Subject: Robot arm for loading machines and stacking boxes

Hello,

We equip packing lines and machine shops where people work beside the robot without a fence. For heavy boxes and castings we need a six-axis collaborative arm that carries 30 kg, gripper included, at 1300 mm from the shoulder axis with the tool pointing down. Take the load's centre at the tool face. We plan on 1,500 arms a year.

The arm is moved between cells, so keep it under 70 kg. Base and shoulder should reach at least 100°/s, the elbow 130°/s and the wrist axes 180°/s. The base and the last axis should turn at least 300° either way, so that a cycle need not unwind. If power fails, every joint must hold its load.

It bolts to our pedestals, whose top is 270 mm across: six M10 threads evenly spaced on a 210 mm circle, and two 8 mm pins on opposite sides, each 95 mm from the centre and midway between two threads. Our control box supplies 48 V, at most 750 W, cuts off at 16 A and talks over a serial bus. It also has a 24 V signal supply, 0.1 A, with three switched lines. One cable with a 16-pole M23 plug joins it to the arm.

Grippers fit ISO 9409-1-80-6-M8. They plug into an eight-pole M8 socket at the tool and take 12 or 24 V at up to 2 A. The arm should report the force at the tool to within 15 N.

Halls run from 0 to 50 °C, with dust and hose spray, so we ask for IP65. No cable may hang outside, and people must be able to see the arm's state from any side.

Our own works, machine builders in light alloy, will make it. They have no heat-treatment furnace, so that work goes out, and final assembly is by hand.

Regards,
Head of Automation

---

**1. What 30 kg at 1300 mm asks of each joint**

The shoulder governs. The payload gives 30 × 9.81 × 1.3 = 383 N m, and I estimate 202 N m for the arm itself: 585 N m. With the tool turned outward the load sits at 1362 mm and the shoulder sees about 603 N m. The elbow sees about 271 N m.

Wrist 1 is worst with the tool outward. The lever is √(159.3² + 154.3²) = 222 mm, so the payload gives 65 N m, and the wrist's own weight brings it to about 72 N m. The base axis is upright and lifts nothing, but it carries the whole tilting moment.

**2. Where the links run**

The lengths are 637 mm from shoulder to elbow, 503.7 mm to wrist 1 and 159.3 mm to wrist 3, together 1300 mm.

- *Links side by side.* The upper arm runs 260 mm beside the base axis and the forearm 41.7 mm, so the forearm can fold back beside the upper tube until the wrist meets it, at about 160°. Links in one plane would meet much earlier.
- *Forearm on the inside.* This puts wrist 2 at 201 mm beside the base axis. The mirrored layout, with the forearm outside, puts it at 319 mm and tilts the base further sideways.
- *Three offset wrist joints.* Each is a complete drive of one size. A wrist with three crossing axes is more compact, but usually needs shafts or belts through the forearm, where the wires must go.

**3. Three drive sizes**

Each joint has a strain wave gear, a frameless motor, a brake and two encoders round one hollow shaft. A planetary gear would bring backlash and leave less room for a bore. Motor torque at the joint is motor × ratio × 0.7 efficiency. The ratio is one above the nominal reduction, because the toothed ring is the output.

| | Base, shoulder | Elbow | Wrists |
|---|---|---|---|
| Gear size, reduction | 40, 120:1 | 32, 100:1 | 20, 100:1 |
| Worst static load, N m | 603 | 271 | 72 |
| Gear, mean / peak, N m | 586 / 738 | 281 / 433 | 64 / 107 |
| Motor, lasting, N m | 7.2 × 121 × 0.7 = 610 | 4.3 × 101 × 0.7 = 304 | 1.25 × 101 × 0.7 = 88 |
| Top speed | 120°/s | 150°/s | 210°/s |
| Brake at the joint, N m | 8 × 121 = 968 | 4 × 101 = 404 | 1 × 101 = 101 |

At 100:1 the large motor would give only 7.2 × 101 × 0.7 = 509 N m, too little for the shoulder.

Elbow-size drives in the wrists would end wrist 1's shortage. Their gear, motor and brake weigh 3.5 kg more each. Three of them, at least 1.14 m out, add 3.5 × 9.81 × 1.14 × 3 = 117 N m at the shoulder, which has nothing to spare. I keep the small ones.

The windings suit 48 V. The large motor turns at 2,420 rpm at top speed and gives 18.1 × 2.42 = 44 V peak.

A brake much stronger than its gear can make the gear slip in a stop. The shoulder's 8 N m brake would put 8 × 101 = 808 N m on the elbow's gear, which bears 433 at peak. The elbow therefore has one of the same size with weaker springs, which still holds 404 / 271 = 1.5 times its load. The wrists have 1 N m, because 1.2 N m would give 121 N m against their gears' 107; they hold 101 / 72 = 1.4 times their load. At the base and shoulder, 6 N m would stay under the gear's peak too, but hold only 726 / 603 = 1.2 times the shoulder's load, too little once the linings wear. I keep 8 N m there. The base lifts nothing and has this brake only because it shares the shoulder's drive; a softer one would do for it.

**4. Couplings that close from outside**

Ten couplings join the arm. Bolted flanges would need a ring of screw heads outside, or inside where the drives sit. Instead, two clamp halves with 15° flanks draw two lips together with two screws. A rubber band covers them.

Twelve teeth carry the torque and a dowel allows one position only. At 738 N m the large teeth see 738 / 0.0715 = 10.3 kN over 12 × 9 × 2 mm, or 48 MPa if all share it, and 63 MPa under the brake's 968 N m. Cast A356-T6 yields at about 180 MPa, so at least five teeth must bear; their play is to be checked for that. The large clamps are steel. The medium and small ones, which the shoulder has to lift, are 7075-T6.

**5. Housings and tubes**

The bodies are 180, 150 and 100 mm across, following the drives. The seven housings are A356-T6 with walls of 5, 4.5 and 4 mm.

The tubes are 6061-T6 with a 3 mm wall, flared to meet the larger neighbour. At the upper tube's slim part, 603 N m over π × 73.5² × 3 mm³ gives 12 MPa. Beside a weld 6061 yields at about 105 MPa; the welds' fatigue life is still to be worked out.

The foot is 245 mm across. Its six bolts stand in open pockets, so a key reaches them from above. A tilt of 1,000 N m pulls the worst bolt with 2 × 1000 / (6 × 0.105) = 3.2 kN, modest against some 28 kN of preload in an M10 of class 8.8.

**6. Wires through turning joints**

A slip ring would allow endless turning, but nobody asked for that, and it wears. The bus runs from board to board through a guide tube in each hollow shaft, with a 25 mm bore in the arm and 14 mm in the wrists. The guide turns with the output and keeps the wires off the fast shaft.

Between two ties the wires have 210 mm at the base and 142 mm in the wrists to take up 360° either way. Each pole has three wires, so 16 A is 5.3 A a wire. Motor and brake leads stay inside their own joint.

**7. Keeping spray out and showing the state**

- A V-ring closes each turning seam.
- Rubber bands close the couplings.
- Foam, squeezed from 2 to 1.35 mm, lies under the seven covers and the floor plate.
- Shaft seals and O-rings keep the gear grease from motors and wires.
- A lit ring round the foot, switched by the control box's three 24 V lines, shows the state from every side.

**8. The tool end**

The flange follows the ISO pattern: 100 h8 outside, a 50 H7 recess, six M8 threads and an 8 H7 pin hole. A bought six-axis sensor for 500 N and 110 N m sits behind it. The last band is fixed on the arm's side of the sensor and only a thin lip touches the flange, so little force bypasses the measurement.

**Making it at 1,500 a year**

- *Housings:* gravity die cast round a sand core, then turned, milled and powder coated. High-pressure casting can't take that core, and its trapped gas blisters in T6 treatment.
- *Foot and clamp halves:* forged, then machined.
- *Tubes:* spun shells, laser-welded to turned end rings, then polished and anodised. Forming a flared tube in one piece under fluid pressure needs heavy tooling for two shapes.
- *Shafts:* 42CrMo4, turned, hardened under the seals and ground.
- *Motor cases, end plates, output flanges, tool flange:* turned and drilled, and all but the end plates milled too.
- *Covers and light ring:* injection moulded in ASA and polycarbonate. Bands and seam seals are moulded rubber.
- *Heat treatment:* castings, aluminium forgings and spun shells go out for T6 before machining, shafts for hardening before grinding.
- *Bought:* gears, motors, brakes, bearings, encoder rings, shaft seals, sockets and force sensor.

**Assembly and service**

1. Build the shaft with rotor, bearings, end plate and gear. Each bearing is pressed on while the shaft's other end stands bare on an anvil.
2. Slide it into the motor case. Add brake, encoder hub, guide and board. The elbow's brake looks like the shoulder's, so read its label first: in the shoulder it would hold only 4 × 121 = 484 N m of the 603.
3. Slide the drive into its housing as one unit, screw down the gear and output flange, then thread and tie the wires of the shoulder, elbow and first two wrist joints. Those of the base and the last wrist follow in step 5.
4. Fit socket, lamp board and light ring to the foot.
5. Clamp the arm together from the foot up, plugging in wires through the cover openings.
6. Fit floor plate, gaskets and covers. Calibrate, then test brakes and sealing.

For service, a plastic blade frees a cover from its notch and exposes the plugs. The arm parts at any coupling once the wires are freed and its band and two clamp screws are off; a whole joint takes two couplings.

**Check against the brief**

The model has the brakes in the table above and supply wires and contacts for 750 W; the still softer brakes, heavier supply and larger shoulder drive that the points below may call for are not in it yet.

- **30 kg at 1300 mm, tool down:** to be tested. At the shoulder, 585 N m leaves no margin to the gear's mean 586 and 4% to the motor's 610, and the arm's share is an estimate. Lifting draws on the peak rating. The arm's share and the cycle's mean torque must be worked out first; if they come out too high, the shoulder needs a larger gear and motor.
- **Tool turned outward:** the shoulder's 603 and wrist 1's 72 N m exceed their gears' mean ratings. Wrist 1's motor bears its load, but the shoulder's has only 1% to spare, on an estimate. Such poses must be brief.
- **Under 70 kg:** met, 63.5 kg.
- **Speeds:** 120, 150 and 210°/s are met for light moves. Missed when lifting 30 kg at full reach: 750 × 0.7 / 603 = 0.87 rad/s, about 50°/s at best for the shoulder, and 750 × 0.7 / 271 = 1.9 rad/s, about 111°/s, for the elbow. The control box must plan within its 750 W. Question to the buyer: are these speeds enough for such lifts? 100°/s at the shoulder would take 603 × 1.75 / 0.7 = about 1,500 W at the motor's shaft, and the motors' heat comes on top, so a box of more than twice the power, with heavier supply wires and contacts.
- **300° either way at base and last axis:** 360° by layout; wire life to be tested. The elbow has no stops either, but its links meet at about 160°, so the controller must limit it.
- **Holding without power:** met statically, as every brake exceeds its joint's load. A stop from speed is to be tested, because the base and shoulder brakes can exceed their gears' peak rating, 968 against 738 N m, and in every joint the gear's own friction adds to the brake. How far the arm runs on is to be tested too: at the worst load the elbow's brake has only 404 − 271 = 133 N m left to slow it, and wrist 1's 101 − 72 = 29. Before release, the torque on each gear in such a stop must be worked out, as a gear that slips drops its load; where it is over the maker's limit for rare shocks, the joint needs a softer brake that still holds it safely.
- **Pedestal:** met, 245 mm on the given pattern.
- **Supply and cable:** met, with one 16-pole M23 socket, whose 8 A contacts carry 5.3 A.
- **Tool face:** met, with an 80 mm bolt circle and the sizes in section 8.
- **Tool supply of 2 A:** met only with pins 3 and 4 switched beside 5 and 8, because a contact bears 1.5 A. Otherwise it is 1 A. The buyer has yet to say whether the 2 A grippers can draw through pins 3 and 4 too.
- **Force within 15 N:** to be tested, once the sensor's error, its drift with heat and the lip's drag have been summed.
- **IP65 and 0 to 50 °C:** to be tested, above all motor heat at 50 °C without a fan; the shoulder motor's temperature at 585 N m must be calculated beforehand.
- **No outside cables, state visible all round:** met.
- **Work beside people:** contact forces to be tested in each cell.
- **1,500 a year, assembled by hand:** not shown yet; machine and bench hours per arm are still to be reckoned.

design.py (build123d, millimetres) builds the pieces and their assembly, and ends with product, the parts list, where each made piece names the folder of its shop programs. Its other words: bodies: what moves as one, the first standing still; joins: how the copies of a body hold; joints: a tree, each at 0 in the pose drawn; couples: gears, screws, belts and cables; order: each copy with the way it comes from, and how far; show: about six seconds of the product at work; stands: false if it is held, hung or bolted down; mounted: what a wall, door or bench holds; yearly: how many are made in a year; spec: the ratings, loads, sizes and flows of such a product; drives: what moves each axis; tools: tool points with their payload; harnesses: wires and cables with their ends, holds and runs, cut to length; tolerances: datums, sizes and fits that matter, by piece. Part 1 of 3:

FILE: design.py
"""Six-axis collaborative robot arm: 30 kg payload, 1300 mm reach."""
import math
from collections import defaultdict
from functools import cache
from types import SimpleNamespace

from build123d import *


# ---------------------------------------------------------------- axes
SHOULDER_HEIGHT = 236.3
UPPER_ARM = 637
FOREARM = 503.7
WRIST_OFFSET = 201  # from the base axis sideways to the axis of wrist 2
WRIST_STEP = 159.3
TOOL_LENGTH = 154.3
UPPER_ARM_OFFSET = 260
FOREARM_OFFSET = WRIST_OFFSET - WRIST_STEP
UPPER_ARM_ANGLE, FOREARM_ANGLE, WRIST_ANGLE, TOOL_DIP = 143.4, 33.3, -0.5, 38.5
FOOT_TURN = 2
TRAVEL = 360
EFFICIENCY = 0.7  # of a warm gear
PAYLOAD = 30

# ---------------------------------------------------------------- screws (ISO 4762, class 12.9): head across, key, pitch, clearance hole
HEAD = {2.5: 4.5, 3: 5.5, 4: 7, 5: 8.5, 6: 10}
KEY = {2.5: 2, 3: 2.5, 4: 3, 5: 4, 6: 5}
PITCH = {2.5: 0.45, 3: 0.5, 4: 0.7, 5: 0.8, 6: 1, 8: 1.25}
CLEAR = {2.5: 2.9, 3: 3.4, 4: 4.5, 5: 5.5, 6: 6.6}

# ---------------------------------------------------------------- sizes that all joints share
LEAD_IN = 0.5
SLIP = 0.025  # play a side at pilots
JOURNAL = 0.005  # interference a side under a ball bearing
TRUE, GEAR_PLAY, CASE_PLAY = 0.005, 0.01, 0.02  # play a side at the output's pilots, the gear's rim and the motor case: the wave generator runs true to 0.02
RUNOUT = 0.02  # between the fits of one piece
MATE_PLACE = 0.05  # position of the fits in the tool face and under the foot
FACE_BAND = 0.03  # either way, on the faces that set the gap between code rings and readers
BOND, CLOSE_BOND = 0.025, 0.012  # room a side for retaining compound, and where the part must run true
EASY = 0.06  # play a side at a coupling's spigot and at the end plate in a housing
FLANK = 15  # slope of the coupling lips
SPIGOT = 2
DOGS, DOG_TURN, DOG_PLAY, DOG_CLEAR = 12, 15, 0.05, 0.2  # the interlocking teeth of a coupling, with their play a side and at the tip
RIM, SEAM, SEAL_WIDTH = 1, 3.5, 4  # the output flange's rim, the housing's face behind it, the seal between them
SEAL_LIP, SEAL_BEND = 0.8, 0.5  # a lip's thickness, and how far the housing's face bends it
BAND_PROUD, BEAD, BEAD_SEAT = 1, 2, 1.6  # each edge of a band has a bead, squeezed between the clamp and the shoulder beside it
SKIRT, SKIRT_GAP, SKIRT_BEND = 1.6, 0.6, 0.4  # the last band stops short of the tool flange, and laps it with a thin skirt
CLAMP_SPLIT = 2
GEAR_SCREWS = 16
DOWEL, DOWEL_HOLE = (3, 12), 3.1  # clocks a motor case to its end plate and housing, and the force sensor to its neighbours
FLANGE_SCREWS, FLANGE_SCREW_TURN = 18, 10
BEARING_WIDTH, SHAFT_SEAL_WIDTH, SHAFT_SEAL_OVER = 7, 4, 0.1
STEADY_WIDTH = 4  # of the bearing at the cable guide's free end
GROOVE_WIDTH, GROOVE_DEPTH = 1.4, 0.75  # of an O-ring's cord
AIR_GAP, MAGNET_OVERHANG, COIL_ROOM = 0.6, 2, 1
BRAKE_SCREW, BRAKE_SCREWS, BRAKE_SCREW_TURN, BRAKE_SEAT, BRAKE_SPLINES = (4, 12), 3, 5, 6, 12
BOARD_SCREW, BOARD_SCREWS, BOARD_SCREW_TURN = (2.5, 8), 4, 80
MOTOR_LEAD_TURN, BRAKE_LEAD_TURN = 35, 215
CODE_RING, READER_ROOM = 2.5, 1.5  # a reader is 1 high; the sockets' pins and pegs are cropped to 1.1 under the board
PAD, BOARD, PEG = 0.5, 1.6, 3
GUIDE_NUT, GUIDE_PITCH, GUIDE_RELIEF, GUIDE_WEB = 4, 1, 1.8, 3
GUIDE_TONGUE, GUIDE_HEAD = 12, 2
SPACER, SPACED_SCREW, BOARD_BRIDGE_TURN = 2.5, (2.5, 12), 285


class Size:
    """One of the three joint sizes. Heights run from the output flange's rim into the housing."""

    def __init__(self, k):
        self.name = ("Large", "Medium", "Small")[k]
        self.family = ("Arm", "Arm", "Wrist")[k]  # large and medium share bearings, encoders and board
        self.r = (90, 75, 50)[k]
        self.gap = (17, 16, 13.5)[k]  # width of the band over a coupling
        self.wall = (5, 4.5, 4)[k]
        # Rated is the mean torque that the gear bears, and less than the motor gives without end; the controller sets peak and speed.
        self.rated, self.peak, self.speed = ((586, 738, 120), (281, 433, 150), (64, 107, 210))[k]
        # Coupling
        self.screw = (6, 5, 3)[k]
        self.neck_r, self.lip_r, self.lip = ((71.5, 76, 3.2), (59, 63, 3), (38, 41, 2.4))[k]
        self.pilot_r, self.bolt_r, self.way_r = ((66.5, 61, 55), (55, 50, 45), (34.5, 31, 27))[k]
        self.mate = -self.gap / 2
        self.floor = self.mate + SPIGOT + self.screw + 0.5
        self.dog, self.dog_height = ((10, 2), (10, 2), (5, 1.5))[k]
        self.tip = self.mate - self.dog_height
        self.pin, self.pin_depth = ((24, 9), (20, 7), (12, 5))[k]
        self.clamp_r, self.clamp_screw_r = self.r - 1, (82.5, 68.5, 45)[k]
        self.clamp_bore_r, self.clamp_root_r = self.neck_r + 0.6, self.lip_r + 0.6
        self.short_screw, self.long_screw = ((20, 60), (20, 50), (16, 35))[k]
        self.clamp_seat, self.clamp_slot = ((10, 12), (11, 10), (10, 6))[k]
        self.clamp_metal = ("steel C45", "aluminium 7075-T6", "aluminium 7075-T6")[k]  # light where the shoulder has to lift it
        self.end_web, self.end_seam, self.end_turn = ((12, 16, 20), (10, 14, 20), (7, 11, 180))[k]  # a tube's end ring, and where its tie bridge sits
        # Strain wave gear
        self.gear, self.reduction = ((40, 120), (32, 100), (20, 100))[k]
        self.ratio = self.reduction + 1  # the flexspline is held and the toothed ring turns
        self.teeth_r, self.teeth_width = self.gear * 1.27, (17, 14, 9)[k]
        self.gear_r, self.gear_bolt_r, self.race_r, self.roller = ((85, 79, 68, 8), (71, 66, 56, 6), (45, 42, 35.5, 4))[k]
        self.face = (12, 10, 7)[k]
        self.teeth_z = self.face + SPIGOT + 0.5
        self.brim_z = self.face + (38, 29, 18)[k]
        self.race_z = self.brim_z - 1.5 * self.roller
        self.plate_z = self.brim_z + (4, 3.5, 2.5)[k]
        self.case_z, self.dowel_z = self.plate_z + (4, 4, 3)[k], self.plate_z + 0.5
        self.seat_z = self.case_z + (4, 4.5, 5.5)[k]
        self.seat_thread = self.face + self.long_screw - self.seat_z + 2 * PITCH[self.screw]
        self.cord, self.front_ring, self.back_ring = ((1.5, 108, 142), (1.5, 87, 118), (1, 55, 76))[k]  # its O-rings, by their bores
        # Motor
        self.motor_torque, self.motor_amps = ((7.2, 34), (4.3, 21.5), (1.25, 8.7))[k]  # A rms; at top speed each winding gives under 44 V peak, line to line
        self.emf = round(self.motor_torque / self.motor_amps * math.sqrt(2 / 3) * 1000 * math.pi / 30, 1)  # V peak at 1000 rpm
        self.amps = round(self.rated / (self.ratio * EFFICIENCY) * self.motor_amps / self.motor_torque, 1)
        self.stator_r, self.stack, self.coil, self.coil_rim = ((66, 32, 7, 3), (57.5, 25, 6.5, 2.8), (35, 18, 5, 2))[k]
        self.air_r, self.rotor_r, self.slots, self.poles = ((50, 41, 24, 28), (43.5, 36, 24, 28), (25.5, 20, 18, 16))[k]
        self.stack_z = self.case_z + 0.5 + self.coil
        self.back_z = self.stack_z + self.stack + self.coil + COIL_ROOM
        self.seal_z = self.stack_z - self.coil - COIL_ROOM - SHAFT_SEAL_WIDTH
        self.case_r = (70, 60.5, 38.5)[k]
        self.lead_r, self.notch_r, self.notch = ((55, 46.5, 14), (51, 46.5, 14), (31, 28, 10))[k]
        self.phase_pins = ((1, 4), (2, 5), (3, 6)) if k < 2 else ((1,), (2,), (3,))
        # Shaft, brake, encoders and board
        self.bore_r, self.tail_r, self.journal_r, self.cam_r, self.land_r = (17, 19.5, 20, 21.5, 24) if k < 2 else (10.5, 12, 12.5, 13.5, 15)
        self.key, self.key_length, self.flat = (3, 10, 1) if k < 2 else (2, 8, 0.5)
        self.key_r, self.key_z = self.cam_r - 0.6 * self.key, self.teeth_z + self.teeth_width / 2  # floor and middle of the keyway, DIN 6885
        self.bearing_r, self.shaft_seal_r, self.front_seal_r = (26, 29, 23.5) if k < 2 else (18.5, 20, 16)
        self.bearing_z = self.face + SPIGOT - BEARING_WIDTH
        self.front_z = self.bearing_z - 0.5 - SHAFT_SEAL_WIDTH
        self.nose_r = self.front_seal_r + 2
        self.guide_r, self.guide_thread, self.guide_bore_r = (16, 30, 12.5) if k < 2 else (10, 18, 7)
        self.guide_pilot_r, self.guide_flat = self.guide_thread / 2 + 0.1, self.guide_thread / 2 - 1
        self.guide_front, self.guide_shoulder = self.tip - GUIDE_NUT - 1, self.front_z - 0.5
        self.steady_r, self.steady_seat_r = (15, 18.5) if k < 2 else (8.5, 11.5)
        self.brake_r, self.brake, self.brake_bolt_r = (46, 20, 39) if k < 2 else (28.5, 11, 23.5)
        self.brake_torque = (8, 4, 1)[k]  # times the ratio, the medium and small ones stay under their gears' peak
        self.brake_z = self.back_z + BEARING_WIDTH
        self.code_z = self.brake_z + self.brake + 3
        self.steady_z = self.code_z - 0.5 - STEADY_WIDTH
        self.tail_z = self.steady_z - 0.5
        self.flat_z, self.hub_end = self.brake_z + 0.5, self.tail_z - (6 if k < 2 else 4)
        self.output_track, self.output_code_r, self.output_pole = (24.3, 28, 1.28) if k < 2 else (13.5, 17, 1.5)  # middle between a ring's two tracks, its rim, a pole's width
        self.motor_track, self.motor_bore_r, self.motor_code_r, self.motor_pole = (38.7, 34.5, 42.5, 2) if k < 2 else (24.3, 20.5, 27.5, 1.28)
        self.board_z = self.code_z + CODE_RING + READER_ROOM
        self.board_r, self.board_bolt_r, self.skirt_r = (56, 52, 47.5) if k < 2 else (36, 32.7, 29.5)
        self.motor_pegs, self.branch_pegs = (((-8, 25.3), (-8, 36.7)), ((44, -2.3), (44, 10.3))) if k < 2 else (((5, 22),), ())
        self.bridge_r, self.bridge_reach, self.bridge_tongue = (51.8, 49, 24) if k < 2 else (32.4, 30, 12)
        self.bus_wire, self.bundle = ("AWG18", 5.2) if k < 2 else ("AWG20", 4.2)
        self.loop, self.twist = ((47, 210), (47, 190), (34, 142))[k]  # the bus from the board's plug to the first tie, and on to the second


LARGE, MEDIUM, SMALL = Size(0), Size(1), Size(2)

# ---------------------------------------------------------------- housings
# The axes of a housing meet at its origin. Its leg runs along -z and holds the drive, its branch runs along +x to a coupling.
# Its cover is an oval (half length, half width, end radius) in a pocket whose floor slopes by "tilt".
# The barbs stand "barb_x" each way from its middle, so that its ends and sides press the gasket alike
BASE_SEAM = 102
LID_TILT, LID_DEPTH, LID_PROUD, BRANCH_STEP = 20, 14, 0.2, 0.6
COVER_WALL, COVER_PLAY, CAP_PROUD, CAP_RIM = 2.4, 0.25, 0.8, 2
COVER_FILLET = COVER_WALL / 2  # inside, between a cover's roof and its skirt
LEDGE, LEDGE_THICK = 3, 3.5
GASKET, GASKET_SET = 2, 1.35  # closed-cell foam, free and squeezed
BARB_R, BARB_ROOM = 12.5, 0.5
CAP_BARB, LID_BARB = dict(catch=0.8, barb=1.5), dict(catch=0.5, barb=2.5)  # reach and height: the flat lids are stiff, and need the gentler ramp
PRY, PRY_R = 1.6, 8  # this notch takes the cover's key, and a plastic blade run from it along the seam presses the barbs out in turn
GATE_ROOM = 0.4  # the key's tip is flattened, for what is left of the gate
Form = SimpleNamespace
BASE = Form(size=LARGE, leg=SHOULDER_HEIGHT - BASE_SEAM - SEAM, branch=130, top=62.5, edge=5, blend=8, **LID_BARB, tilt=LID_TILT, middle=22.5, oval=(86.5, 82, 79), barb_x=60)
SHOULDER = Form(size=LARGE, leg=UPPER_ARM_OFFSET - BASE.branch - LARGE.gap - SEAM, branch=111.5, corner=80, **CAP_BARB, tilt=30, floor=38, middle=6, oval=(86, 64, 55), barb_x=57)
ELBOW = Form(size=MEDIUM, leg=100.5, branch=92, corner=72, **CAP_BARB, tilt=30, floor=31, middle=6, oval=(72.5, 54.5, 48), barb_x=48)
ELBOW_PIECE = Form(**vars(ELBOW) | dict(leg=UPPER_ARM_OFFSET - FOREARM_OFFSET - ELBOW.leg - SEAM - MEDIUM.gap, branch=87))
WRIST = Form(size=SMALL, leg=80.8, branch=61.5, corner=58, **CAP_BARB, tilt=39, floor=14.5, middle=4.5, oval=(54.5, 36, 30), barb_x=33)
HAND = Form(size=SMALL, leg=WRIST.leg, branch=WRIST.branch, top=34.5, edge=2, blend=10, **LID_BARB, tilt=LID_TILT, middle=13.3, oval=(46.5, 44, 42), barb_x=23)
BASE.floor, HAND.floor = BASE.top - LID_DEPTH, HAND.top - LID_DEPTH

# ---------------------------------------------------------------- tubes: collar length, then (radius, height) at the ends of the flare's two arcs
TUBE_WALL, TUBE_BACKING = 3, 3  # the rings reach into the shell and back the welds
BRIDGE, BRIDGE_FOOT, BRIDGE_HOLES, BRIDGE_WIDTH, BRIDGE_REACH, BRIDGE_TONGUE, BRIDGE_HEAD = 2, (8, 15), 8, 8, 24, 12, (12, 3)
BRIDGE_HEEL = 3  # from the screws to the edge that faces the recess's wall
BRIDGE_SINK = 1.5  # a tube's recess is this much deeper than an output flange's
UPPER_TUBE = Form(wide=LARGE, slim=MEDIUM, length=UPPER_ARM - SHOULDER.branch - LARGE.gap - ELBOW.branch - MEDIUM.gap, collar=26, knee=(78, 58), waist=(75, 110), lap=0)
FOREARM_TUBE = Form(wide=MEDIUM, slim=SMALL, length=FOREARM - ELBOW_PIECE.branch - MEDIUM.gap - WRIST.branch - SMALL.gap, collar=24, knee=(63, 62), waist=(58.7, 110), lap=2)

# ---------------------------------------------------------------- foot
FOOT_R, FOOT_RIM, FOOT_HEIGHT = 122.5, 19, 75
FOOT_CONE_R, FOOT_TOP_R, FOOT_CURVE = 119.5, 90.5, 260
FOOT_BOLTS, FOOT_BOLT_R, FOOT_BOLT_HOLE = 6, 105, 10.5
POCKET_Z, POCKET_BACK, POCKET_R, POCKET_FLARE, POCKET_SIDE = 29, 94.5, 18, 48, 30
FOOT_PIN, FOOT_PIN_R, FOOT_PIN_SLOT, FOOT_PIN_DEPTH = 8, 95, 13, 10
FOOT_ROOM_R, FOOT_CEILING = 76, 62
FLOOR_R, FLOOR_RECESS, FLOOR_PLATE, FLOOR_BOLT_R, FLOOR_SCREWS, FLOOR_SCREW = 87, 7, 2, 82.5, 6, (3, 8)
SOCKET_TURN, SOCKET_Z, SOCKET_FACE, SOCKET_SPOT, SOCKET_THREAD, SOCKET_PITCH = 90, 39.5, 98, 40, 25, 1.5  # the spot face takes a socket wrench
SOCKET_SHANK, SOCKET_POLES = SOCKET_FACE - FOOT_ROOM_R + 1, 16
PORT_TURN, PORT, PORT_DEPTH = 150, 12, 6  # the earth point in the rim
EARTH_SCREW, EARTH_WASHER, EARTH_R, EARTH_TURN = (4, 8), 0.5, 64, 135
LIGHT_HEIGHT, LIGHT_WALL = 10, 3
LAMP_BOARD_R, LAMP_HOLE, LAMP_TURN = (77, 87), 8, 50
LAMP_HOLE_Z = FOOT_HEIGHT + 5

# ---------------------------------------------------------------- tool flange, ISO 9409-1-80-6-M8
TOOL_FACE = WRIST.leg + SEAM - TOOL_LENGTH
TOOL_BOLT_R, TOOL_BOLTS, TOOL_THREAD, TOOL_THREAD_DEPTH = 40, 6, 8, 10.6
TOOL_RECESS_R, TOOL_RECESS, TOOL_PIN, TOOL_PIN_DEPTH = 25, 6.2, 8, 8
TOOL_EDGE = 0.3  # edge break at the holes in the face and round the socket's recess
TOOL_SOCKET_Z, TOOL_SOCKET_FACE, TOOL_SOCKET, TOOL_SOCKET_LENGTH = TOOL_FACE + 17.6, 44.5, 8, 7.5
TOOL_PLATE, TOOL_PLATE_THICK, TOOL_PLATE_PLAY, TOOL_PLATE_SCREWS, TOOL_PLATE_SCREW = (24, 11), 1.5, 0.5, 17, (2.5, 8)
TOOL_BORE_R, TOOL_ROOM_R, TOOL_FLOOR = 46, 34, TOOL_FACE + 10
TOOL_SOCKET_SHANK = TOOL_SOCKET_FACE - TOOL_ROOM_R
SENSOR_BACK, SENSOR_FRONT, SENSOR_RIM, SENSOR_BORE_R, SENSOR_HUB_R = -19.5, -31.5, 5, 18, 30
SENSOR_SCREW, SENSOR_SCREWS, SENSOR_SCREW_TURN, SENSOR_HUB_BOLT_R, SENSOR_RIM_BOLT_R = (5, 12), 10, 18, 25, 40
SENSOR_DOWEL, SENSOR_DOWEL_SLOT = 4.5, (4, 3.02)  # how far each dowel stands into its radial slot in the sensor
SENSOR_SPOKES, SENSOR_SPOKE_ANGLE = 6, 12
TOOL_BOARD_R, TOOL_BOARD_BOLT_R, TOOL_BOARD_TURN, TOOL_BOARD_PEGS = 33, 29.5, 45, ((-5.2, 1), (-0.5, 1))


# ---------------------------------------------------------------- sketches that many pieces share
def polar(r, angle, z=0):
    return Vector(r * math.cos(math.radians(angle)), r * math.sin(math.radians(angle)), z)


def bolt_circle(r, count, z, turn=0, down=False):
    """Places round a circle; down turns them over, for holes and screws that enter from below."""
    return [Pos(polar(r, turn + k * 360 / count, z)) * Rot(180 * down, 0, 0) for k in range(count)]


def radial(r, angle, z):
    """A place on a round wall, with its z axis pointing outward."""
    return Plane(polar(r, angle, z), x_dir=(0, 0, 1), z_dir=polar(1, angle)).location


def section(*corners):
    """A half section to revolve, from corners (radius, height) or (radius, height, chamfer)."""
    points = []
    for before, corner, after in zip(corners[-1:] + corners, corners, corners[1:] + corners[:1]):
        here = Vector(corner[:2])
        points += [here + (Vector(other[:2]) - here).normalized() * corner[2] for other in (before, after)] if len(corner) > 2 else [here]
    with BuildSketch(Plane.XZ) as sketch:
        with BuildLine():
            Polyline(*points, close=True)
        make_face()
    return sketch.sketch


def ring(inner, outer, low, high, edge=None):
    return section(*[corner + ((edge,) if edge else ()) for corner in ((inner, low), (outer, low), (outer, high), (inner, high))])


def lip_at(s, r):
    """Thickness of a coupling lip at a radius."""
    return s.lip + (s.lip_r - r) * math.tan(math.radians(FLANK))


def male_lip(s):
    """Corners of a coupling's spigot half, from its neck to the spigot's face."""
    return [(s.neck_r, s.mate - lip_at(s, s.neck_r)), (s.lip_r, s.mate - s.lip), (s.lip_r, s.mate), (s.pilot_r - EASY, s.mate), (s.pilot_r - EASY, s.mate + SPIGOT, LEAD_IN)]


def female_lip(s, floor):
    """Corners of a coupling's recessed half, from the recess's floor over the tips of its teeth to its neck."""
    mouth = s.pilot_r + LEAD_IN
    return [(s.pilot_r, floor), (s.pilot_r, s.mate + LEAD_IN), (mouth, s.mate), (mouth, s.tip), (s.lip_r, s.tip), (s.lip_r, s.mate + s.lip), (s.neck_r, s.mate + lip_at(s, s.neck_r))]


def dog_plan(s, play=0):
    with BuildSketch() as plan, PolarLocations(s.lip_r, DOGS, DOG_TURN):
        SlotCenterToCenter(2 * (s.lip_r - s.pilot_r), s.dog - 2 * play)
    return plan.sketch


def dog_slots(s):
    """What is milled from a spigot half to take the teeth"""
    with BuildPart() as slots:
        extrude(Pos(0, 0, s.mate + SPIGOT) * dog_plan(s), -SPIGOT - s.dog_height - DOG_CLEAR)
    return slots.part


def dog_gaps(s):
    """What is milled from a recessed half to leave the teeth"""
    with BuildPart() as gaps:
        with BuildSketch(Plane.XY.offset(s.mate)):
            Circle(s.lip_r + 1)
            Circle(s.way_r, mode=Mode.SUBTRACT)
            add(dog_plan(s, DOG_PLAY), mode=Mode.SUBTRACT)
        extrude(amount=-s.dog_height)
    return gaps.part


def pin_hole_depth(s):
    return s.pin - s.pin_depth - s.screw + 0.5


def case_dowel(s, z):
    """The place of the dowel in a motor case's flange, midway between two gear screws."""
    return Pos(polar(s.gear_bolt_r, -180 / GEAR_SCREWS, z))


def case_dowel_depth(s):
    return s.dowel_z + DOWEL[1] + 0.5 - s.seat_z


def oval_side(h):
    """Radius of the long sides of a cover."""
    length, width, end = h.oval
    return ((length - end) ** 2 + width ** 2 - end ** 2) / (2 * (width - end))


def cover_plane(h, height=0):
    return (Plane.XY.rotated((0, -h.tilt, 0)).location * Pos(h.middle, 0, h.floor + height))


def oval(h, inset=0):
    """A cover's outline of four arcs."""
    length, width, end = (size - inset for size in h.oval)
    centre = Vector(length - end, 0)
    x, y, _ = centre + (centre - Vector(0, h.oval[1] - oval_side(h))).normalized() * end
    with BuildSketch() as sketch:
        with BuildLine():
            for way in (1, -1):
                ThreePointArc((way * x, -y), (way * length, 0), (way * x, y))
                ThreePointArc((x, way * y), (0, way * width), (-x, way * y))
        make_face()
    return sketch.sketch


def barb_places(h):
    """Centres of the four round barbs on the long sides of a cover."""
    side = oval_side(h)
    spot = polar(side + h.catch + COVER_PLAY - BARB_R, math.degrees(math.acos(h.barb_x / side))) + Vector(0, h.oval[1] - side)
    return [(a * spot.X, b * spot.Y) for a in (1, -1) for b in (1, -1)]


def pry_place(h):
    return 0, h.oval[1] + PRY - PRY_R


def key_tip(h):
    return h.oval[1] + PRY - COVER_PLAY - GATE_ROOM


# ---------------------------------------------------------------- housings and their covers
def branch_end(h):
    return Plane((h.branch + h.size.gap, 0, 0), x_dir=(0, 0, 1), z_dir=(1, 0, 0)).location


def leg_end(h):
    return Plane((0, 0, -h.leg - h.size.gap), x_dir=(1, 0, 0), z_dir=(0, 0, -1)).location


def drive_place(h):
    return Pos(0, 0, -h.leg - SEAM)


def couplings(h):
    return [branch_end(h), leg_end(h)] if h is ELBOW_PIECE else [branch_end(h)]


def bend_section(h, angle, grow):
    """One of the ellipses that fan round the throat of a right-angle housing."""
    r, c, s = h.size.r, math.cos(math.radians(angle)), math.sin(math.radians(angle))
    near = ((c / (h.branch - r)) ** 3 + (s / (h.leg - r)) ** 3) ** (-1 / 3)
    across, up = h.branch + r - h.corner, h.leg + r - h.corner
    if (h.branch + r) * s < up * c:
        far = (h.branch + r) / c
    elif (h.leg + r) * c < across * s:
        far = (h.leg + r) / s
    else:
        far = across * c + up * s + math.sqrt(h.corner ** 2 - (across * s - up * c) ** 2)
    middle, long, wide = (near + far) / 2, (far - near) / 2 + grow, r + grow
    plane = Plane((h.branch - middle * c, 0, middle * s - h.leg), x_dir=(c, 0, -s), z_dir=(s, 0, c))
    spot = lambda turn: plane.x_dir * polar(long, turn).X + plane.y_dir * polar(wide, turn).Y
    arcs = [range(start, end + 1, 15) for start, end in ((60, 300), (-60, 60))]
    return Wire([Edge.make_spline([plane.origin + spot(turn) for turn in arc], [spot(arc[k] + 90) for k in (0, -1)], parameters=[math.radians(turn) for turn in arc], scale=False) for arc in arcs])


def skin(h, grow=0):
    """The outer body of a housing: a lofted bend, or a barrel with a slanted top and a side branch."""
    if hasattr(h, "corner"):
        return Solid.make_loft([bend_section(h, angle, grow) for angle in range(0, 91, 6)])
    with BuildPart() as body:
        with BuildSketch(Plane((0, 0, -h.leg), x_dir=(-1, 0, 0))):
            Circle(h.size.r + grow)
        extrude(amount=h.leg + 2 * h.size.r)
        with BuildSketch(Plane((0, 0, 0), x_dir=(0, 0, -1), z_dir=(1, 0, 0))):
            Circle(h.size.r - BRANCH_STEP + grow)
        extrude(amount=h.branch)
        if not grow:
            fillet(body.edges().filter_by(GeomType.BSPLINE), h.blend)
        split(bisect_by=Plane(cover_plane(h, LID_DEPTH + grow)), keep=Keep.BOTTOM)
        if not grow:
            chamfer(body.edges().filter_by(GeomType.ELLIPSE), h.edge)
    return body.part


def housing_room(h, stock=0):
    """What the sand core leaves hollow: all but the gear's seat, the coupling rings and the cover's ledge"""
    s = h.size
    with BuildPart() as room:
        add(skin(h, -s.wall))
        split(bisect_by=Plane(cover_plane(h, -LEDGE_THICK)), keep=Keep.BOTTOM)
        extrude(cover_plane(h, -LEDGE_THICK) * oval(h, LEDGE), s.r)
        for place in couplings(h):
            web = section((s.way_r, 0), (s.r, 0), (s.r, -s.gap - 1.8 * s.wall), (s.way_r, -s.gap - s.wall))
            revolve(place * web, Axis.Z.located(place), mode=Mode.SUBTRACT)
        if h is not ELBOW_PIECE:
            bore, end = s.case_r + 0.5 - stock, s.seat_z + s.seat_thread + s.screw
            revolve(drive_place(h) * section((bore, 0), (s.r, 0), (s.r, end + (s.r - s.case_r) / 3), (bore, end + (bore - s.case_r) / 3)), Axis.Z, mode=Mode.SUBTRACT)
            revolve(drive_place(h) * ring(0, s.board_r + 1, s.brake_z, s.board_z + BOARD + 1), Axis.Z)
    return room.part


def drive_seat(s):
    """The stepped bore that takes a drive"""
    return section((0, SEAM - 1), (s.gear_r + LEAD_IN + 1, SEAM - 1), (s.gear_r, SEAM + LEAD_IN), (s.gear_r, s.seat_z), (s.case_r + 0.5, s.seat_z, LEAD_IN),
                   (s.case_r + 0.5, s.brake_z + 1), (0, s.brake_z + 1))


def make_housing(h):
    s = h.size
    with BuildPart() as housing:
        add(skin(h))
        add(housing_room(h), mode=Mode.SUBTRACT)
        for place in couplings(h):
            revolve(place * section((s.way_r, -s.gap), (s.neck_r, -s.gap), *male_lip(s), (s.way_r, s.mate + SPIGOT)), Axis.Z.located(place))
            add(place * dog_slots(s), mode=Mode.SUBTRACT)
            with Locations(place * Pos(s.bolt_r, 0, s.mate + SPIGOT)):
                Hole(s.screw / 2 + 0.05, pin_hole_depth(s))
        if h is not ELBOW_PIECE:
            revolve(drive_place(h) * drive_seat(s), Axis.Z, mode=Mode.SUBTRACT)
            with Locations([drive_place(h) * p for p in bolt_circle(s.gear_bolt_r, GEAR_SCREWS, s.seat_z, down=True)]):
                Hole(s.screw / 2, s.seat_thread)
            with Locations(drive_place(h) * case_dowel(s, s.seat_z) * Rot(180, 0, 0)):
                Hole(DOWEL_HOLE / 2, case_dowel_depth(s))
        extrude(cover_plane(h) * oval(h), s.r, mode=Mode.SUBTRACT)
        with Locations(cover_plane(h, GASKET_SET + (h.barb - BARB_ROOM) / 2)), Locations(barb_places(h)):
            Cylinder(BARB_R, h.barb + BARB_ROOM, mode=Mode.SUBTRACT)
        with BuildSketch(cover_plane(h)), Locations(pry_place(h)):
            Circle(PRY_R)
        extrude(amount=s.r, mode=Mode.SUBTRACT)
    return housing.part


def cover_body(h, wall=0):
    """A cover as a solid, or with a wall the room under it. Its parting plane, level with the barbs' backs, is z = 0."""
    proud = CAP_PROUD if hasattr(h, "corner") else LID_PROUD
    with BuildPart() as body:
        extrude(Pos(0, 0, -h.barb if wall else 0) * oval(h, COVER_PLAY + wall), h.size.r, taper=1.5)
        add(cover_plane(h, GASKET_SET + h.barb).inverse() * skin(h, proud - wall), mode=Mode.INTERSECT)
        roof = body.faces().sort_by(Axis.Z)[-1]
        if wall:
            fillet(roof.edges(), COVER_FILLET)
        else:
            if hasattr(h, "corner"):
                fillet(roof.edges(), CAP_RIM)
            extrude(oval(h, COVER_PLAY), -h.barb)
    return body.part


def cover_barbs(h):
    """Four barbs, and a key that lets the cover in one way round only."""
    with BuildPart() as barbs, Locations((0, 0, -h.barb / 2)):
        with Locations(barb_places(h)):
            Cone(BARB_R - COVER_PLAY - h.catch - 0.05, BARB_R - COVER_PLAY, h.barb)
        with Locations(pry_place(h)):
            Cone(PRY_R - COVER_PLAY - 0.1, PRY_R - COVER_PLAY, h.barb)
        split(bisect_by=Plane.XZ.offset(-key_tip(h)))
    return barbs.part


def make_cover(h):
    with BuildPart() as cover:
        add(cover_body(h))
        add(cover_barbs(h))
        add(cover_body(h, COVER_WALL), mode=Mode.SUBTRACT)
    return cover.part


def make_cover_gasket(h):
    with BuildPart() as gasket:
        extrude(oval(h, COVER_PLAY), GASKET)
        extrude(oval(h, LEDGE - COVER_PLAY), GASKET, mode=Mode.SUBTRACT)
    return gasket.part


# ---------------------------------------------------------------- tubes
def tube_section(t, inset=0):
    """All that lies inside a tube's skin: collar, the flare's two arcs and shank."""
    with BuildSketch(Plane.XZ) as sketch:
        with BuildLine():
            shank = Line((t.slim.r, t.length - t.lap), t.waist)
            sweep_in = TangentArc(shank @ 1, t.knee, tangent=shank % 1)
            TangentArc(sweep_in @ 1, (t.wide.r, t.collar), tangent=sweep_in % 1)
            Polyline((t.wide.r, t.collar), (t.wide.r, 0), (-inset, 0), (-inset, t.length - t.lap), shank @ 0)
        make_face()
        fillet(sketch.vertices().sort_by_distance((t.wide.r, t.collar, 0))[0], 3 * TUBE_WALL)
        if inset:
            offset(amount=-inset)
    return sketch.sketch


def make_tube(t):
    with BuildPart() as tube:
        revolve(tube_section(t), Axis.Z)
        revolve(tube_section(t, TUBE_WALL), Axis.Z, mode=Mode.SUBTRACT)
        revolve(ring(0, 2 * t.wide.r, t.wide.end_seam, t.length - t.slim.end_seam), Axis.Z, mode=Mode.INTERSECT)
    return tube.part


def tube_ends(t):
    return (t.wide, Pos()), (t.slim, Pos(0, 0, t.length) * Rot(180, 0, 0))


def end_bridge(s):
    """On the floor of an end ring's recess, facing out of the tube, with x toward the axis."""
    return Rot(0, 0, s.end_turn) * Pos(s.bolt_r, 0, s.floor + BRIDGE_SINK) * Rot(0, 180, 0)


def make_tube_end(s):
    """The small one goes on with the forearm's taper, and has a step for its band."""
    t, floor, back = FOREARM_TUBE, s.floor + BRIDGE_SINK, s.end_seam + TUBE_BACKING
    rim = s.r + (t.waist[0] - s.r) * (s.end_seam - t.lap) / (t.length - t.lap - t.waist[1]) * (s is t.slim)
    shoulder = [(s.clamp_r, 0), (s.clamp_r, t.lap), (s.r, t.lap)] if s is t.slim else [(s.r, 0)]
    spigot = rim - TUBE_WALL - EASY
    with BuildPart() as end:
        revolve(section((s.way_r, floor, LEAD_IN), *female_lip(s, floor), (s.neck_r, 0), *shoulder, (rim, s.end_seam), (spigot, s.end_seam), (spigot, back, LEAD_IN),
                        (s.r - 2 * TUBE_WALL, back), (s.r - 2 * TUBE_WALL, s.end_web, 1.5), (s.way_r, s.end_web, LEAD_IN)), Axis.Z)
        add(dog_gaps(s), mode=Mode.SUBTRACT)
        with Locations(bolt_circle(s.bolt_r, 1, s.floor, down=True)):
            Hole(s.screw / 2, s.pin_depth)
        with Locations(bridge_screws(end_bridge(s))):
            Hole(BOARD_SCREW[0] / 2, s.end_web - floor)
    return end.part


# ---------------------------------------------------------------- tie bridges
def board_bridge(s, z):
    """Over a drive board's rim, with x toward the axis."""
    return Rot(0, 0, BOARD_BRIDGE_TURN) * Pos(s.bridge_r, 0, z) * Rot(0, 0, 180)


def bridge_screws(place, z=0):
    return [place * Pos(0, side * BRIDGE_HOLES / 2, z) for side in (1, -1)]


def bridge_plan(reach):
    length = reach - 2 * BRIDGE
    with BuildSketch() as plan:
        with BuildLine():
            half = [(-BRIDGE_HEEL, BRIDGE_FOOT[1] / 2), (BRIDGE_FOOT[0] - BRIDGE_HEEL, BRIDGE_FOOT[1] / 2), (length - BRIDGE, BRIDGE_WIDTH / 2), (length, BRIDGE_WIDTH / 2)]
            Polyline(*[(x, -y) for x, y in half], *half[::-1], close=True)
        make_face()
        fillet(plan.vertices().group_by(Axis.X)[0], 3.5)
        with Locations(bridge_screws(Pos())):
            Circle(BOARD_SCREW[0] / 2 + 0.1, mode=Mode.SUBTRACT)
    return plan.sketch


def bridge_tongue(length):
    with BuildSketch() as tongue:
        Rectangle(length, BRIDGE_WIDTH, align=(Align.MIN, Align.CENTER))
        with Locations((length, 0)):
            RectangleRounded(*BRIDGE_HEAD, 1, rotation=90)
    return tongue.sketch


def make_tie_bridge(reach=BRIDGE_REACH, tongue=BRIDGE_TONGUE):
    """The wires are tied to its tongue, so that their twist and weight stay off the plugs."""
    bend = reach - 2 * BRIDGE
    with BuildPart() as bridge:
        extrude(bridge_plan(reach), BRIDGE)
        revolve(bridge.faces().sort_by(Axis.X)[-1], Axis((bend, 0, -BRIDGE), (0, 1, 0)), 90)
        extrude(Plane((bend + BRIDGE, 0, -BRIDGE), x_dir=(0, 0, -1), z_dir=(1, 0, 0)) * bridge_tongue(tongue), BRIDGE)
    return bridge.part


# ---------------------------------------------------------------- couplings
def clamp_thread(s):
    return s.short_screw - s.clamp_seat - CLAMP_SPLIT / 2 + 2 * PITCH[s.screw]


def clamp_ring(s):
    """A clamp's section before it is grooved, with a step on each side for a bead of the band."""
    half, step, seat = s.gap / 2 - 0.5, s.clamp_r - BEAD - 0.2, s.gap / 2 - BEAD_SEAT
    side = [(s.clamp_bore_r, half, 0.3), (step, half), (step, seat), (s.clamp_r, seat, 0.3)]
    return section(*[(r, -z, *edge) for r, z, *edge in side], *side[::-1])


def make_clamp_half(s):
    """Two of these draw the sloping lips of a coupling together"""
    inner, root = s.clamp_bore_r, s.clamp_root_r
    with BuildPart() as clamp:
        revolve(clamp_ring(s), Axis.Z)
        revolve(section((inner, lip_at(s, inner)), (root, lip_at(s, root)), (root, -lip_at(s, root)), (inner, -lip_at(s, inner))), Axis.Z, mode=Mode.SUBTRACT)
        split(bisect_by=Plane.XZ.offset(-CLAMP_SPLIT / 2), keep=Keep.BOTTOM)
        with Locations(Pos(-s.clamp_screw_r, CLAMP_SPLIT / 2, 0) * Rot(90, 0, 0)):
            Hole(s.screw / 2, clamp_thread(s))
        with BuildSketch(Plane.XZ.offset(-s.clamp_seat)), Locations((s.clamp_screw_r - HEAD[s.screw] / 2 - 0.3 + s.clamp_slot, 0)):
            SlotOverall(2 * s.clamp_slot, s.clamp_slot)
        extrude(amount=-s.r, mode=Mode.SUBTRACT)
        with Locations(Pos(s.clamp_screw_r, s.clamp_seat, 0) * Rot(-90, 0, 0)):
            Hole(CLEAR[s.screw] / 2, s.clamp_seat)
    return clamp.part


def bead(s, z):
    return ring(s.clamp_r + 0.3 - BEAD, s.clamp_r + 0.3, z - BEAD / 2, z + BEAD / 2, 0.6)


def make_band(s, lap=0):
    with BuildPart() as band:
        revolve(ring(s.clamp_r, s.r + BAND_PROUD, -s.gap, lap), Axis.Z)
        fillet(band.edges().filter_by(GeomType.CIRCLE).sort_by(SortBy.RADIUS)[-2:], 0.6)
        for z in (BEAD_SEAT / 2 - s.gap, -BEAD_SEAT / 2):
            revolve(bead(s, z), Axis.Z)
    return band.part


def make_tool_band():
    """Its one bead holds it on the arm's side of the force sensor. Only the skirt's lip touches the tool flange, radially, with some 12 N."""
    s = SMALL
    outer, stop, hem, lip = s.r + BAND_PROUD, SKIRT_GAP - s.gap, -s.gap - SKIRT, s.r - SKIRT_BEND
    with BuildPart() as band:
        revolve(section((s.clamp_r, stop), (outer - SEAL_LIP, stop), (outer - SEAL_LIP, hem + 1), (lip, hem + 0.6), (lip, hem, 0.3), (outer, hem, 0.3), (outer, 0), (s.clamp_r, 0)), Axis.Z)
        fillet(band.edges().group_by(Axis.Z)[-1].sort_by(SortBy.RADIUS)[-1], 0.6)
        revolve(bead(s, -BEAD_SEAT / 2), Axis.Z)
    return band.part


def make_seam_seal(s):
    """A V-ring on the output flange's rim. Its thin lip bends against the housing's face with about 0.04 N a millimetre."""
    heel, base, tip = s.r - SEAL_WIDTH, RIM + SEAL_LIP, SEAM + SEAL_BEND
    with BuildPart() as seal:
        revolve(section((heel, RIM), (s.r, RIM), (s.r, base), (heel + 1.4, base), (heel + 1.4, base + 0.35), (s.r - 0.3, tip - 0.9), (s.r - 0.3, tip), (s.r - 0.6, tip), (heel, base + 0.7)), Axis.Z)
    return seal.part


# ---------------------------------------------------------------- made pieces of a drive
def guide_hole(s):
    """The hole with a flat that keeps the cable guide from turning."""
    with BuildSketch() as hole:
        Circle(s.guide_pilot_r)
        split(bisect_by=Plane.YZ.offset(-s.guide_flat - EASY))
    return hole.sketch


def make_output_flange(s):
    """Its nose holds the shaft's front bearing, the seal that keeps the gear's grease in, and the cable guide."""
    pilot, pad, boss = s.teeth_r + 1 - TRUE, s.race_r - 1.5, s.gear_bolt_r - HEAD[s.screw] / 2 - 0.8
    seat, stop = s.bearing_r + TRUE, s.bearing_z - 0.3
    with BuildPart() as flange:
        revolve(section((0, s.tip), (s.nose_r, s.tip), (s.nose_r, s.floor), *female_lip(s, s.floor), (s.neck_r, 0), (s.r, 0), (s.r, RIM), (s.r - SEAL_WIDTH, RIM), (s.r - SEAL_WIDTH, SEAM - 0.5, 0.3),
                        (boss, SEAM - 0.5), (boss, s.face - 1), (pad, s.face - 1), (pad, s.face), (pilot, s.face), (pilot, s.face + SPIGOT, LEAD_IN),
                        (seat, s.face + SPIGOT, LEAD_IN), (seat, stop), (s.front_seal_r, stop, LEAD_IN), (s.front_seal_r, s.front_z), (s.front_seal_r - 2, s.front_z), (s.front_seal_r - 2, s.guide_shoulder),
                        (s.guide_pilot_r, s.guide_shoulder, 0.2), (s.guide_pilot_r, s.tip + GUIDE_WEB), (0, s.tip + GUIDE_WEB)), Axis.Z)
        extrude(Pos(0, 0, s.tip) * guide_hole(s), GUIDE_WEB, mode=Mode.SUBTRACT)
        add(dog_gaps(s), mode=Mode.SUBTRACT)
        with Locations(bolt_circle(s.bolt_r, FLANGE_SCREWS, s.face, FLANGE_SCREW_TURN)):
            Hole(CLEAR[s.screw] / 2)
        with Locations(bolt_circle(s.bolt_r, 1, s.floor, down=True)):
            Hole(s.screw / 2, s.pin_depth)
    return flange.part


def make_end_plate(s):
    """It clamps the flexspline's brim and carries the seal that keeps grease from the motor."""
    hub, nose, dish = s.shaft_seal_r + 3, s.seal_z - 1.5, s.seal_z + SHAFT_SEAL_WIDTH
    with BuildPart() as plate:
        revolve(section((s.land_r + 1, nose), (hub, nose, LEAD_IN), (hub, s.plate_z), (s.gear_r - EASY, s.plate_z, 0.3),
                        (s.gear_r - EASY, s.case_z, LEAD_IN), (s.stator_r, s.case_z), (s.stator_r, dish), (s.shaft_seal_r, dish, LEAD_IN), (s.shaft_seal_r, s.seal_z), (s.land_r + 1, s.seal_z)), Axis.Z)
        with Locations(bolt_circle(s.gear_bolt_r, GEAR_SCREWS, s.case_z)):
            Hole(CLEAR[s.screw] / 2)
        with Locations(case_dowel(s, s.case_z)):
            Hole(DOWEL_HOLE / 2)
    return plate.part


def lead_notches(s):
    """The ways of the motor's and the brake's leads, past the case's back and the board."""
    with BuildSketch() as notches:
        for angle in (MOTOR_LEAD_TURN, BRAKE_LEAD_TURN):
            with Locations(polar(s.notch_r + s.r / 2, angle)):
                SlotOverall(s.r, s.notch, rotation=angle)
    return notches.sketch


def board_holes(s, z=0):
    """The board's own screws, and those of the tie bridge over it."""
    return bolt_circle(s.board_bolt_r, BOARD_SCREWS, z, BOARD_SCREW_TURN) + bridge_screws(board_bridge(s, z))


def make_motor_case(s):
    top, coil_r = s.board_z - PAD, s.stator_r - s.coil_rim + COIL_ROOM
    with BuildPart() as case:
        revolve(section((s.stator_r + BOND, s.case_z, LEAD_IN), (s.gear_r - CASE_PLAY, s.case_z, 0.3), (s.gear_r - CASE_PLAY, s.seat_z, LEAD_IN), (s.case_r, s.seat_z), (s.case_r, s.brake_z, 1.5),
                        (s.board_r, s.brake_z), (s.board_r, top, 0.3), (s.skirt_r, top, 0.3), (s.skirt_r, s.brake_z), (s.bearing_r + CLOSE_BOND, s.brake_z, 0.3), (s.bearing_r + CLOSE_BOND, s.back_z, LEAD_IN),
                        (coil_r, s.back_z), (coil_r, s.stack_z + s.stack), (s.stator_r + BOND, s.stack_z + s.stack)), Axis.Z)
        with BuildSketch(Plane.XY.offset(s.case_z)):
            with PolarLocations(s.gear_bolt_r, GEAR_SCREWS):
                Circle(CLEAR[s.screw] / 2)
            with Locations(case_dowel(s, 0)):
                Circle(DOWEL[0] / 2)
        extrude(amount=s.seat_z - s.case_z, mode=Mode.SUBTRACT)
        with Locations(bolt_circle(s.brake_bolt_r, BRAKE_SCREWS, s.brake_z, BRAKE_SCREW_TURN)):
            Hole(BRAKE_SCREW[0] / 2, BEARING_WIDTH)
        with Locations(board_holes(s, top)):
            Hole(BOARD_SCREW[0] / 2, BOARD_SCREW[1] - 1)
        extrude(Pos(0, 0, s.back_z - 0.5) * lead_notches(s), top, mode=Mode.SUBTRACT)
    return case.part


def shaft_section(s, stock=0):
    """Stock is what the lathe leaves on the journals, the cam's seat and the seals' lands, which are ground."""
    cam_end, rotor_z, rotor_end = s.teeth_z + s.teeth_width, s.stack_z - MAGNET_OVERHANG, s.stack_z + s.stack + MAGNET_OVERHANG
    nose, journal, cam, land = (r + stock for r in (s.journal_r - SLIP, s.journal_r + JOURNAL, s.cam_r - CLOSE_BOND, s.land_r))
    rotor, tail = s.rotor_r - CLOSE_BOND, s.tail_r - CLOSE_BOND
    return section((s.bore_r, s.front_z), (nose, s.front_z, 0.8 + stock), (nose, s.bearing_z - 0.5), (journal, s.bearing_z), (journal, s.face + SPIGOT), (cam, s.face + SPIGOT, 0.3 + stock), (cam, cam_end),
                   (land, cam_end, LEAD_IN), (land, rotor_z - 2), (s.rotor_r + 2, rotor_z - 2), (s.rotor_r + 2, rotor_z), (rotor, rotor_z), (rotor, rotor_end, LEAD_IN),
                   (s.cam_r, rotor_end), (s.cam_r, s.back_z), (journal, s.back_z), (journal, s.brake_z - LEAD_IN - stock), (tail, s.brake_z), (tail, s.tail_z, 0.2), (s.bore_r, s.tail_z))


def make_rotor_shaft(s):
    """A key drives the wave generator, which slides on and is bonded, and a flat the brake's hub."""
    with BuildPart() as shaft:
        revolve(shaft_section(s), Axis.Z)
        with BuildSketch(radial(s.key_r, 0, s.key_z)):
            SlotOverall(s.key_length, s.key)
        extrude(amount=s.key, mode=Mode.SUBTRACT)
        with Locations((s.tail_r - CLOSE_BOND - s.flat, 0, s.flat_z)):
            Box(s.r, s.r, s.r, align=(Align.MIN, Align.CENTER, Align.MIN), mode=Mode.SUBTRACT)
    return shaft.part


def make_encoder_hub(s):
    """On the shaft's tail: it carries the motor's code ring, at z = 0, and the bearing that steadies the cable guide."""
    bore, barrel, seat, pilot = s.tail_r, s.tail_r + 3, s.steady_seat_r + TRUE, s.motor_bore_r - CLOSE_BOND
    front, stop, under, floor, top = s.hub_end + 0.3 - s.code_z, s.tail_z - s.code_z, -2, -0.5, 1.5
    with BuildPart() as hub:
        revolve(section((bore, front, 0.3), (barrel, front, 0.3), (barrel, under, 1), (s.motor_code_r, under, 0.3), (s.motor_code_r, 0), (pilot, 0), (pilot, top, 0.3),
                        (pilot - 2, top), (pilot - 2, floor), (seat, floor, 0.3), (seat, stop), (bore, stop)), Axis.Z)
    return hub.part


def guide_cuts(s):
    """What is milled from the guide's side, as (level, from, to): the flat, the tongue that the wires are tied to, and its head."""
    neck = s.guide_front - GUIDE_TONGUE
    return (-s.guide_flat, s.guide_front, s.tip + GUIDE_WEB + 0.5), (s.guide_bore_r - 1, neck, s.guide_front), (s.guide_bore_r - 3, neck - GUIDE_HEAD, neck)


def make_cable_guide(s):
    """It turns with the output, keeps the wires off the fast shaft and carries the output's code ring. Its thin bearing slides on and is bonded, as the warm tube swells."""
    front, end, neck = s.guide_front - GUIDE_TONGUE - GUIDE_HEAD, s.board_z + BOARD, s.tip + 0.5
    thread, relief, pilot, seat = s.guide_thread / 2, s.guide_thread / 2 - 0.7, s.guide_pilot_r - SLIP, s.steady_r - CLOSE_BOND
    with BuildPart() as guide:
        revolve(section((s.guide_bore_r, front, 0.4), (relief, front, 0.3), (relief, s.guide_front), (thread, s.guide_front + 0.7), (thread, neck - GUIDE_RELIEF), (relief, neck - GUIDE_RELIEF), (relief, neck),
                        (pilot, neck), (pilot, s.guide_shoulder), (s.guide_r, s.guide_shoulder), (s.guide_r, s.steady_z, 0.3), (seat, s.steady_z),
                        (seat, end, 0.2), (s.guide_bore_r, end)), Axis.Z)
        fillet(guide.edges().group_by(Axis.Z)[-1].sort_by(SortBy.RADIUS)[0], 1)
        for level, low, high in guide_cuts(s):
            with Locations((level, 0, low)):
                Box(s.r, s.r, high - low, align=(Align.MAX, Align.CENTER, Align.MIN), mode=Mode.SUBTRACT)
    return guide.part


def make_drive_board(s):
    with BuildPart() as board:
        with BuildSketch():
            Circle(s.board_r)
            Circle(s.steady_r + 0.5, mode=Mode.SUBTRACT)
            add(lead_notches(s), mode=Mode.SUBTRACT)
            with Locations(board_holes(s)):
                Circle(BOARD_SCREW[0] / 2 + 0.1, mode=Mode.SUBTRACT)
            with Locations(*s.motor_pegs, *s.branch_pegs):
                Circle(PEG / 2, mode=Mode.SUBTRACT)
        extrude(amount=BOARD)
    return board.part


def make_thermal_pad(s):
    """One of two arcs between the board's rim and the motor case."""
    with BuildPart() as pad:
        with BuildSketch():
            Circle(s.board_r)
            Circle(s.skirt_r, mode=Mode.SUBTRACT)
            add(lead_notches(s), mode=Mode.SUBTRACT)
            with PolarLocations(0, 2), Locations(board_holes(s)):
                Circle(CLEAR[BOARD_SCREW[0]] / 2, mode=Mode.SUBTRACT)
        extrude(amount=PAD)
        split(bisect_by=Plane.XZ.rotated((0, 0, MOTOR_LEAD_TURN)))
    return pad.part


# ---------------------------------------------------------------- foot
def bolt_pocket():
    """The flared pocket round one of the foot's bolts."""
    flank = Vector(POCKET_BACK + POCKET_R, 0) + polar(POCKET_R, 90 + POCKET_FLARE)
    mouth = flank + polar(POCKET_SIDE, POCKET_FLARE)
    with BuildSketch() as pocket:
        with BuildLine():
            ThreePointArc(flank, (POCKET_BACK, 0), (flank.X, -flank.Y))
            Polyline(flank, mouth, (mouth.X, -mouth.Y), (flank.X, -flank.Y))
        make_face()
    return pocket.sketch

def foot_section():
    s = LARGE
    lip = [(r, BASE_SEAM + z, *edge) for r, z, *edge in male_lip(s)]
    with BuildSketch(Plane.XZ) as hollow:
        with BuildLine():
            RadiusArc((FOOT_CONE_R, FOOT_RIM), (FOOT_TOP_R, FOOT_HEIGHT), FOOT_CURVE)
            Line((FOOT_CONE_R, FOOT_RIM), (FOOT_TOP_R, FOOT_HEIGHT))
        make_face()
    return section((FLOOR_R, 0, LEAD_IN), (FOOT_R, 0, 1), (FOOT_R, FOOT_RIM, 1), (FOOT_CONE_R, FOOT_RIM), (FOOT_TOP_R, FOOT_HEIGHT), (s.neck_r, FOOT_HEIGHT), *lip,
                   (s.way_r, BASE_SEAM + s.mate + SPIGOT, LEAD_IN), (s.way_r, FOOT_CEILING, 2), (FOOT_ROOM_R, FOOT_CEILING, 3), (FOOT_ROOM_R, FLOOR_RECESS + GASKET_SET),
                   (FOOT_ROOM_R + LEDGE, FLOOR_RECESS + GASKET_SET), (FOOT_ROOM_R + LEDGE, FLOOR_RECESS), (FLOOR_R, FLOOR_RECESS)) - hollow.sketch


def make_foot():
    s = LARGE
    with BuildPart() as foot:
        revolve(foot_section(), Axis.Z)
        add(Pos(0, 0, BASE_SEAM) * dog_slots(s), mode=Mode.SUBTRACT)
        for k in range(FOOT_BOLTS):
            extrude(Rot(0, 0, k * 360 / FOOT_BOLTS) * Pos(0, 0, POCKET_Z) * bolt_pocket(), FOOT_HEIGHT, dir=(0, 0, 1), mode=Mode.SUBTRACT)
        with Locations(bolt_circle(FOOT_BOLT_R, FOOT_BOLTS, POCKET_Z)):
            Hole(FOOT_BOLT_HOLE / 2)
        with BuildSketch():
            with Locations((0, FOOT_PIN_R)):
                Circle(FOOT_PIN / 2)
            with Locations((0, -FOOT_PIN_R)):
                SlotOverall(FOOT_PIN_SLOT, FOOT_PIN, rotation=90)
        extrude(amount=FOOT_PIN_DEPTH, mode=Mode.SUBTRACT)
        with Locations(bolt_circle(FLOOR_BOLT_R, FLOOR_SCREWS, FLOOR_RECESS, down=True)):
            Hole(FLOOR_SCREW[0] / 2, FLOOR_SCREW[1])
        with Locations(bolt_circle(EARTH_R, 1, FOOT_CEILING, EARTH_TURN, down=True)):
            Hole(EARTH_SCREW[0] / 2, EARTH_SCREW[1] + 1.5)
        with Locations((s.bolt_r, 0, BASE_SEAM + s.mate + SPIGOT)):
            Hole(s.screw / 2 + 0.05, pin_hole_depth(s))
        with Locations(radial(FOOT_R, SOCKET_TURN, SOCKET_Z)):
            CounterBoreHole(SOCKET_THREAD / 2, SOCKET_SPOT / 2, FOOT_R - SOCKET_FACE, FOOT_R - s.way_r)
        with Locations(radial(FOOT_R, PORT_TURN, FOOT_RIM / 2)):
            CounterBoreHole(EARTH_SCREW[0] / 2, PORT / 2, PORT_DEPTH, PORT_DEPTH + EARTH_SCREW[1] + 1.5)
        with Locations(radial(s.neck_r, LAMP_TURN, LAMP_HOLE_Z)):
            Hole(LAMP_HOLE / 2, s.neck_r - s.way_r + 1)
    return foot.part


def make_floor_plate():
    with BuildPart() as plate:
        with BuildSketch():
            Circle(FLOOR_R - 0.5)
            with PolarLocations(FLOOR_BOLT_R, FLOOR_SCREWS):
                Circle(CLEAR[FLOOR_SCREW[0]] / 2, mode=Mode.SUBTRACT)
        extrude(amount=FLOOR_PLATE)
    return plate.part


def make_floor_gasket():
    """It lies in a rebate inside the screws, so that the plate seats on metal"""
    with BuildPart() as gasket:
        with BuildSketch():
            Circle(FOOT_ROOM_R + LEDGE)
            Circle(FOOT_ROOM_R, mode=Mode.SUBTRACT)
        extrude(amount=GASKET)
    return gasket.part


def make_light_ring():
    draft = LIGHT_HEIGHT * math.tan(math.radians(1))
    with BuildPart() as diffuser:
        revolve(section((FOOT_TOP_R - LIGHT_WALL, 0), (FOOT_TOP_R, 0), (FOOT_TOP_R - draft, LIGHT_HEIGHT), (FOOT_TOP_R - LIGHT_WALL + draft, LIGHT_HEIGHT)), Axis.Z)
    return diffuser.part


def make_lamp_board():
    with BuildPart() as board:
        revolve(ring(*LAMP_BOARD_R, 0, BOARD), Axis.Z)
    return board.part


# ---------------------------------------------------------------- tool end
def make_sensor_mount():
    """The coupling half that carries the force sensor"""
    s = SMALL
    with BuildPart() as mount:
        revolve(section((SENSOR_BORE_R - 2, SENSOR_BACK - SPIGOT, LEAD_IN), (SENSOR_BORE_R - SLIP, SENSOR_BACK - SPIGOT, LEAD_IN), (SENSOR_BORE_R - SLIP, SENSOR_BACK),
                        (s.neck_r, SENSOR_BACK, LEAD_IN), *male_lip(s), (s.nose_r + 0.5, s.mate + SPIGOT, LEAD_IN), (s.nose_r + 0.5, s.tip - 0.5), (SENSOR_BORE_R - 2, s.tip - 0.5, LEAD_IN)), Axis.Z)
        add(dog_slots(s), mode=Mode.SUBTRACT)
        with Locations(bolt_circle(SENSOR_HUB_BOLT_R, SENSOR_SCREWS, s.mate + SPIGOT, SENSOR_SCREW_TURN)):
            CounterBoreHole(CLEAR[SENSOR_SCREW[0]] / 2, HEAD[SENSOR_SCREW[0]] / 2 + 0.5, s.mate + SPIGOT - SENSOR_BACK - SENSOR_RIM)
        with Locations((s.bolt_r, 0, s.mate + SPIGOT)):
            Hole(s.screw / 2 + 0.05, pin_hole_depth(s))
        with Locations((SENSOR_HUB_BOLT_R, 0, s.mate + SPIGOT)):
            Hole(DOWEL[0] / 2)
    return mount.part


def tool_section():
    s = SMALL
    return section((0, TOOL_FACE + TOOL_RECESS), (TOOL_RECESS_R, TOOL_FACE + TOOL_RECESS), (TOOL_RECESS_R, TOOL_FACE, LEAD_IN), (s.r, TOOL_FACE, 0.8), (s.r, -s.gap, 0.3),
                   (TOOL_BORE_R, -s.gap, LEAD_IN), (TOOL_BORE_R, SENSOR_FRONT), (TOOL_ROOM_R, SENSOR_FRONT, LEAD_IN), (TOOL_ROOM_R, TOOL_FLOOR), (0, TOOL_FLOOR))


def tool_plate_screws(z=0):
    return [radial(TOOL_SOCKET_FACE, 0, TOOL_SOCKET_Z) * Pos(0, side * TOOL_PLATE_SCREWS / 2, z) for side in (1, -1)]
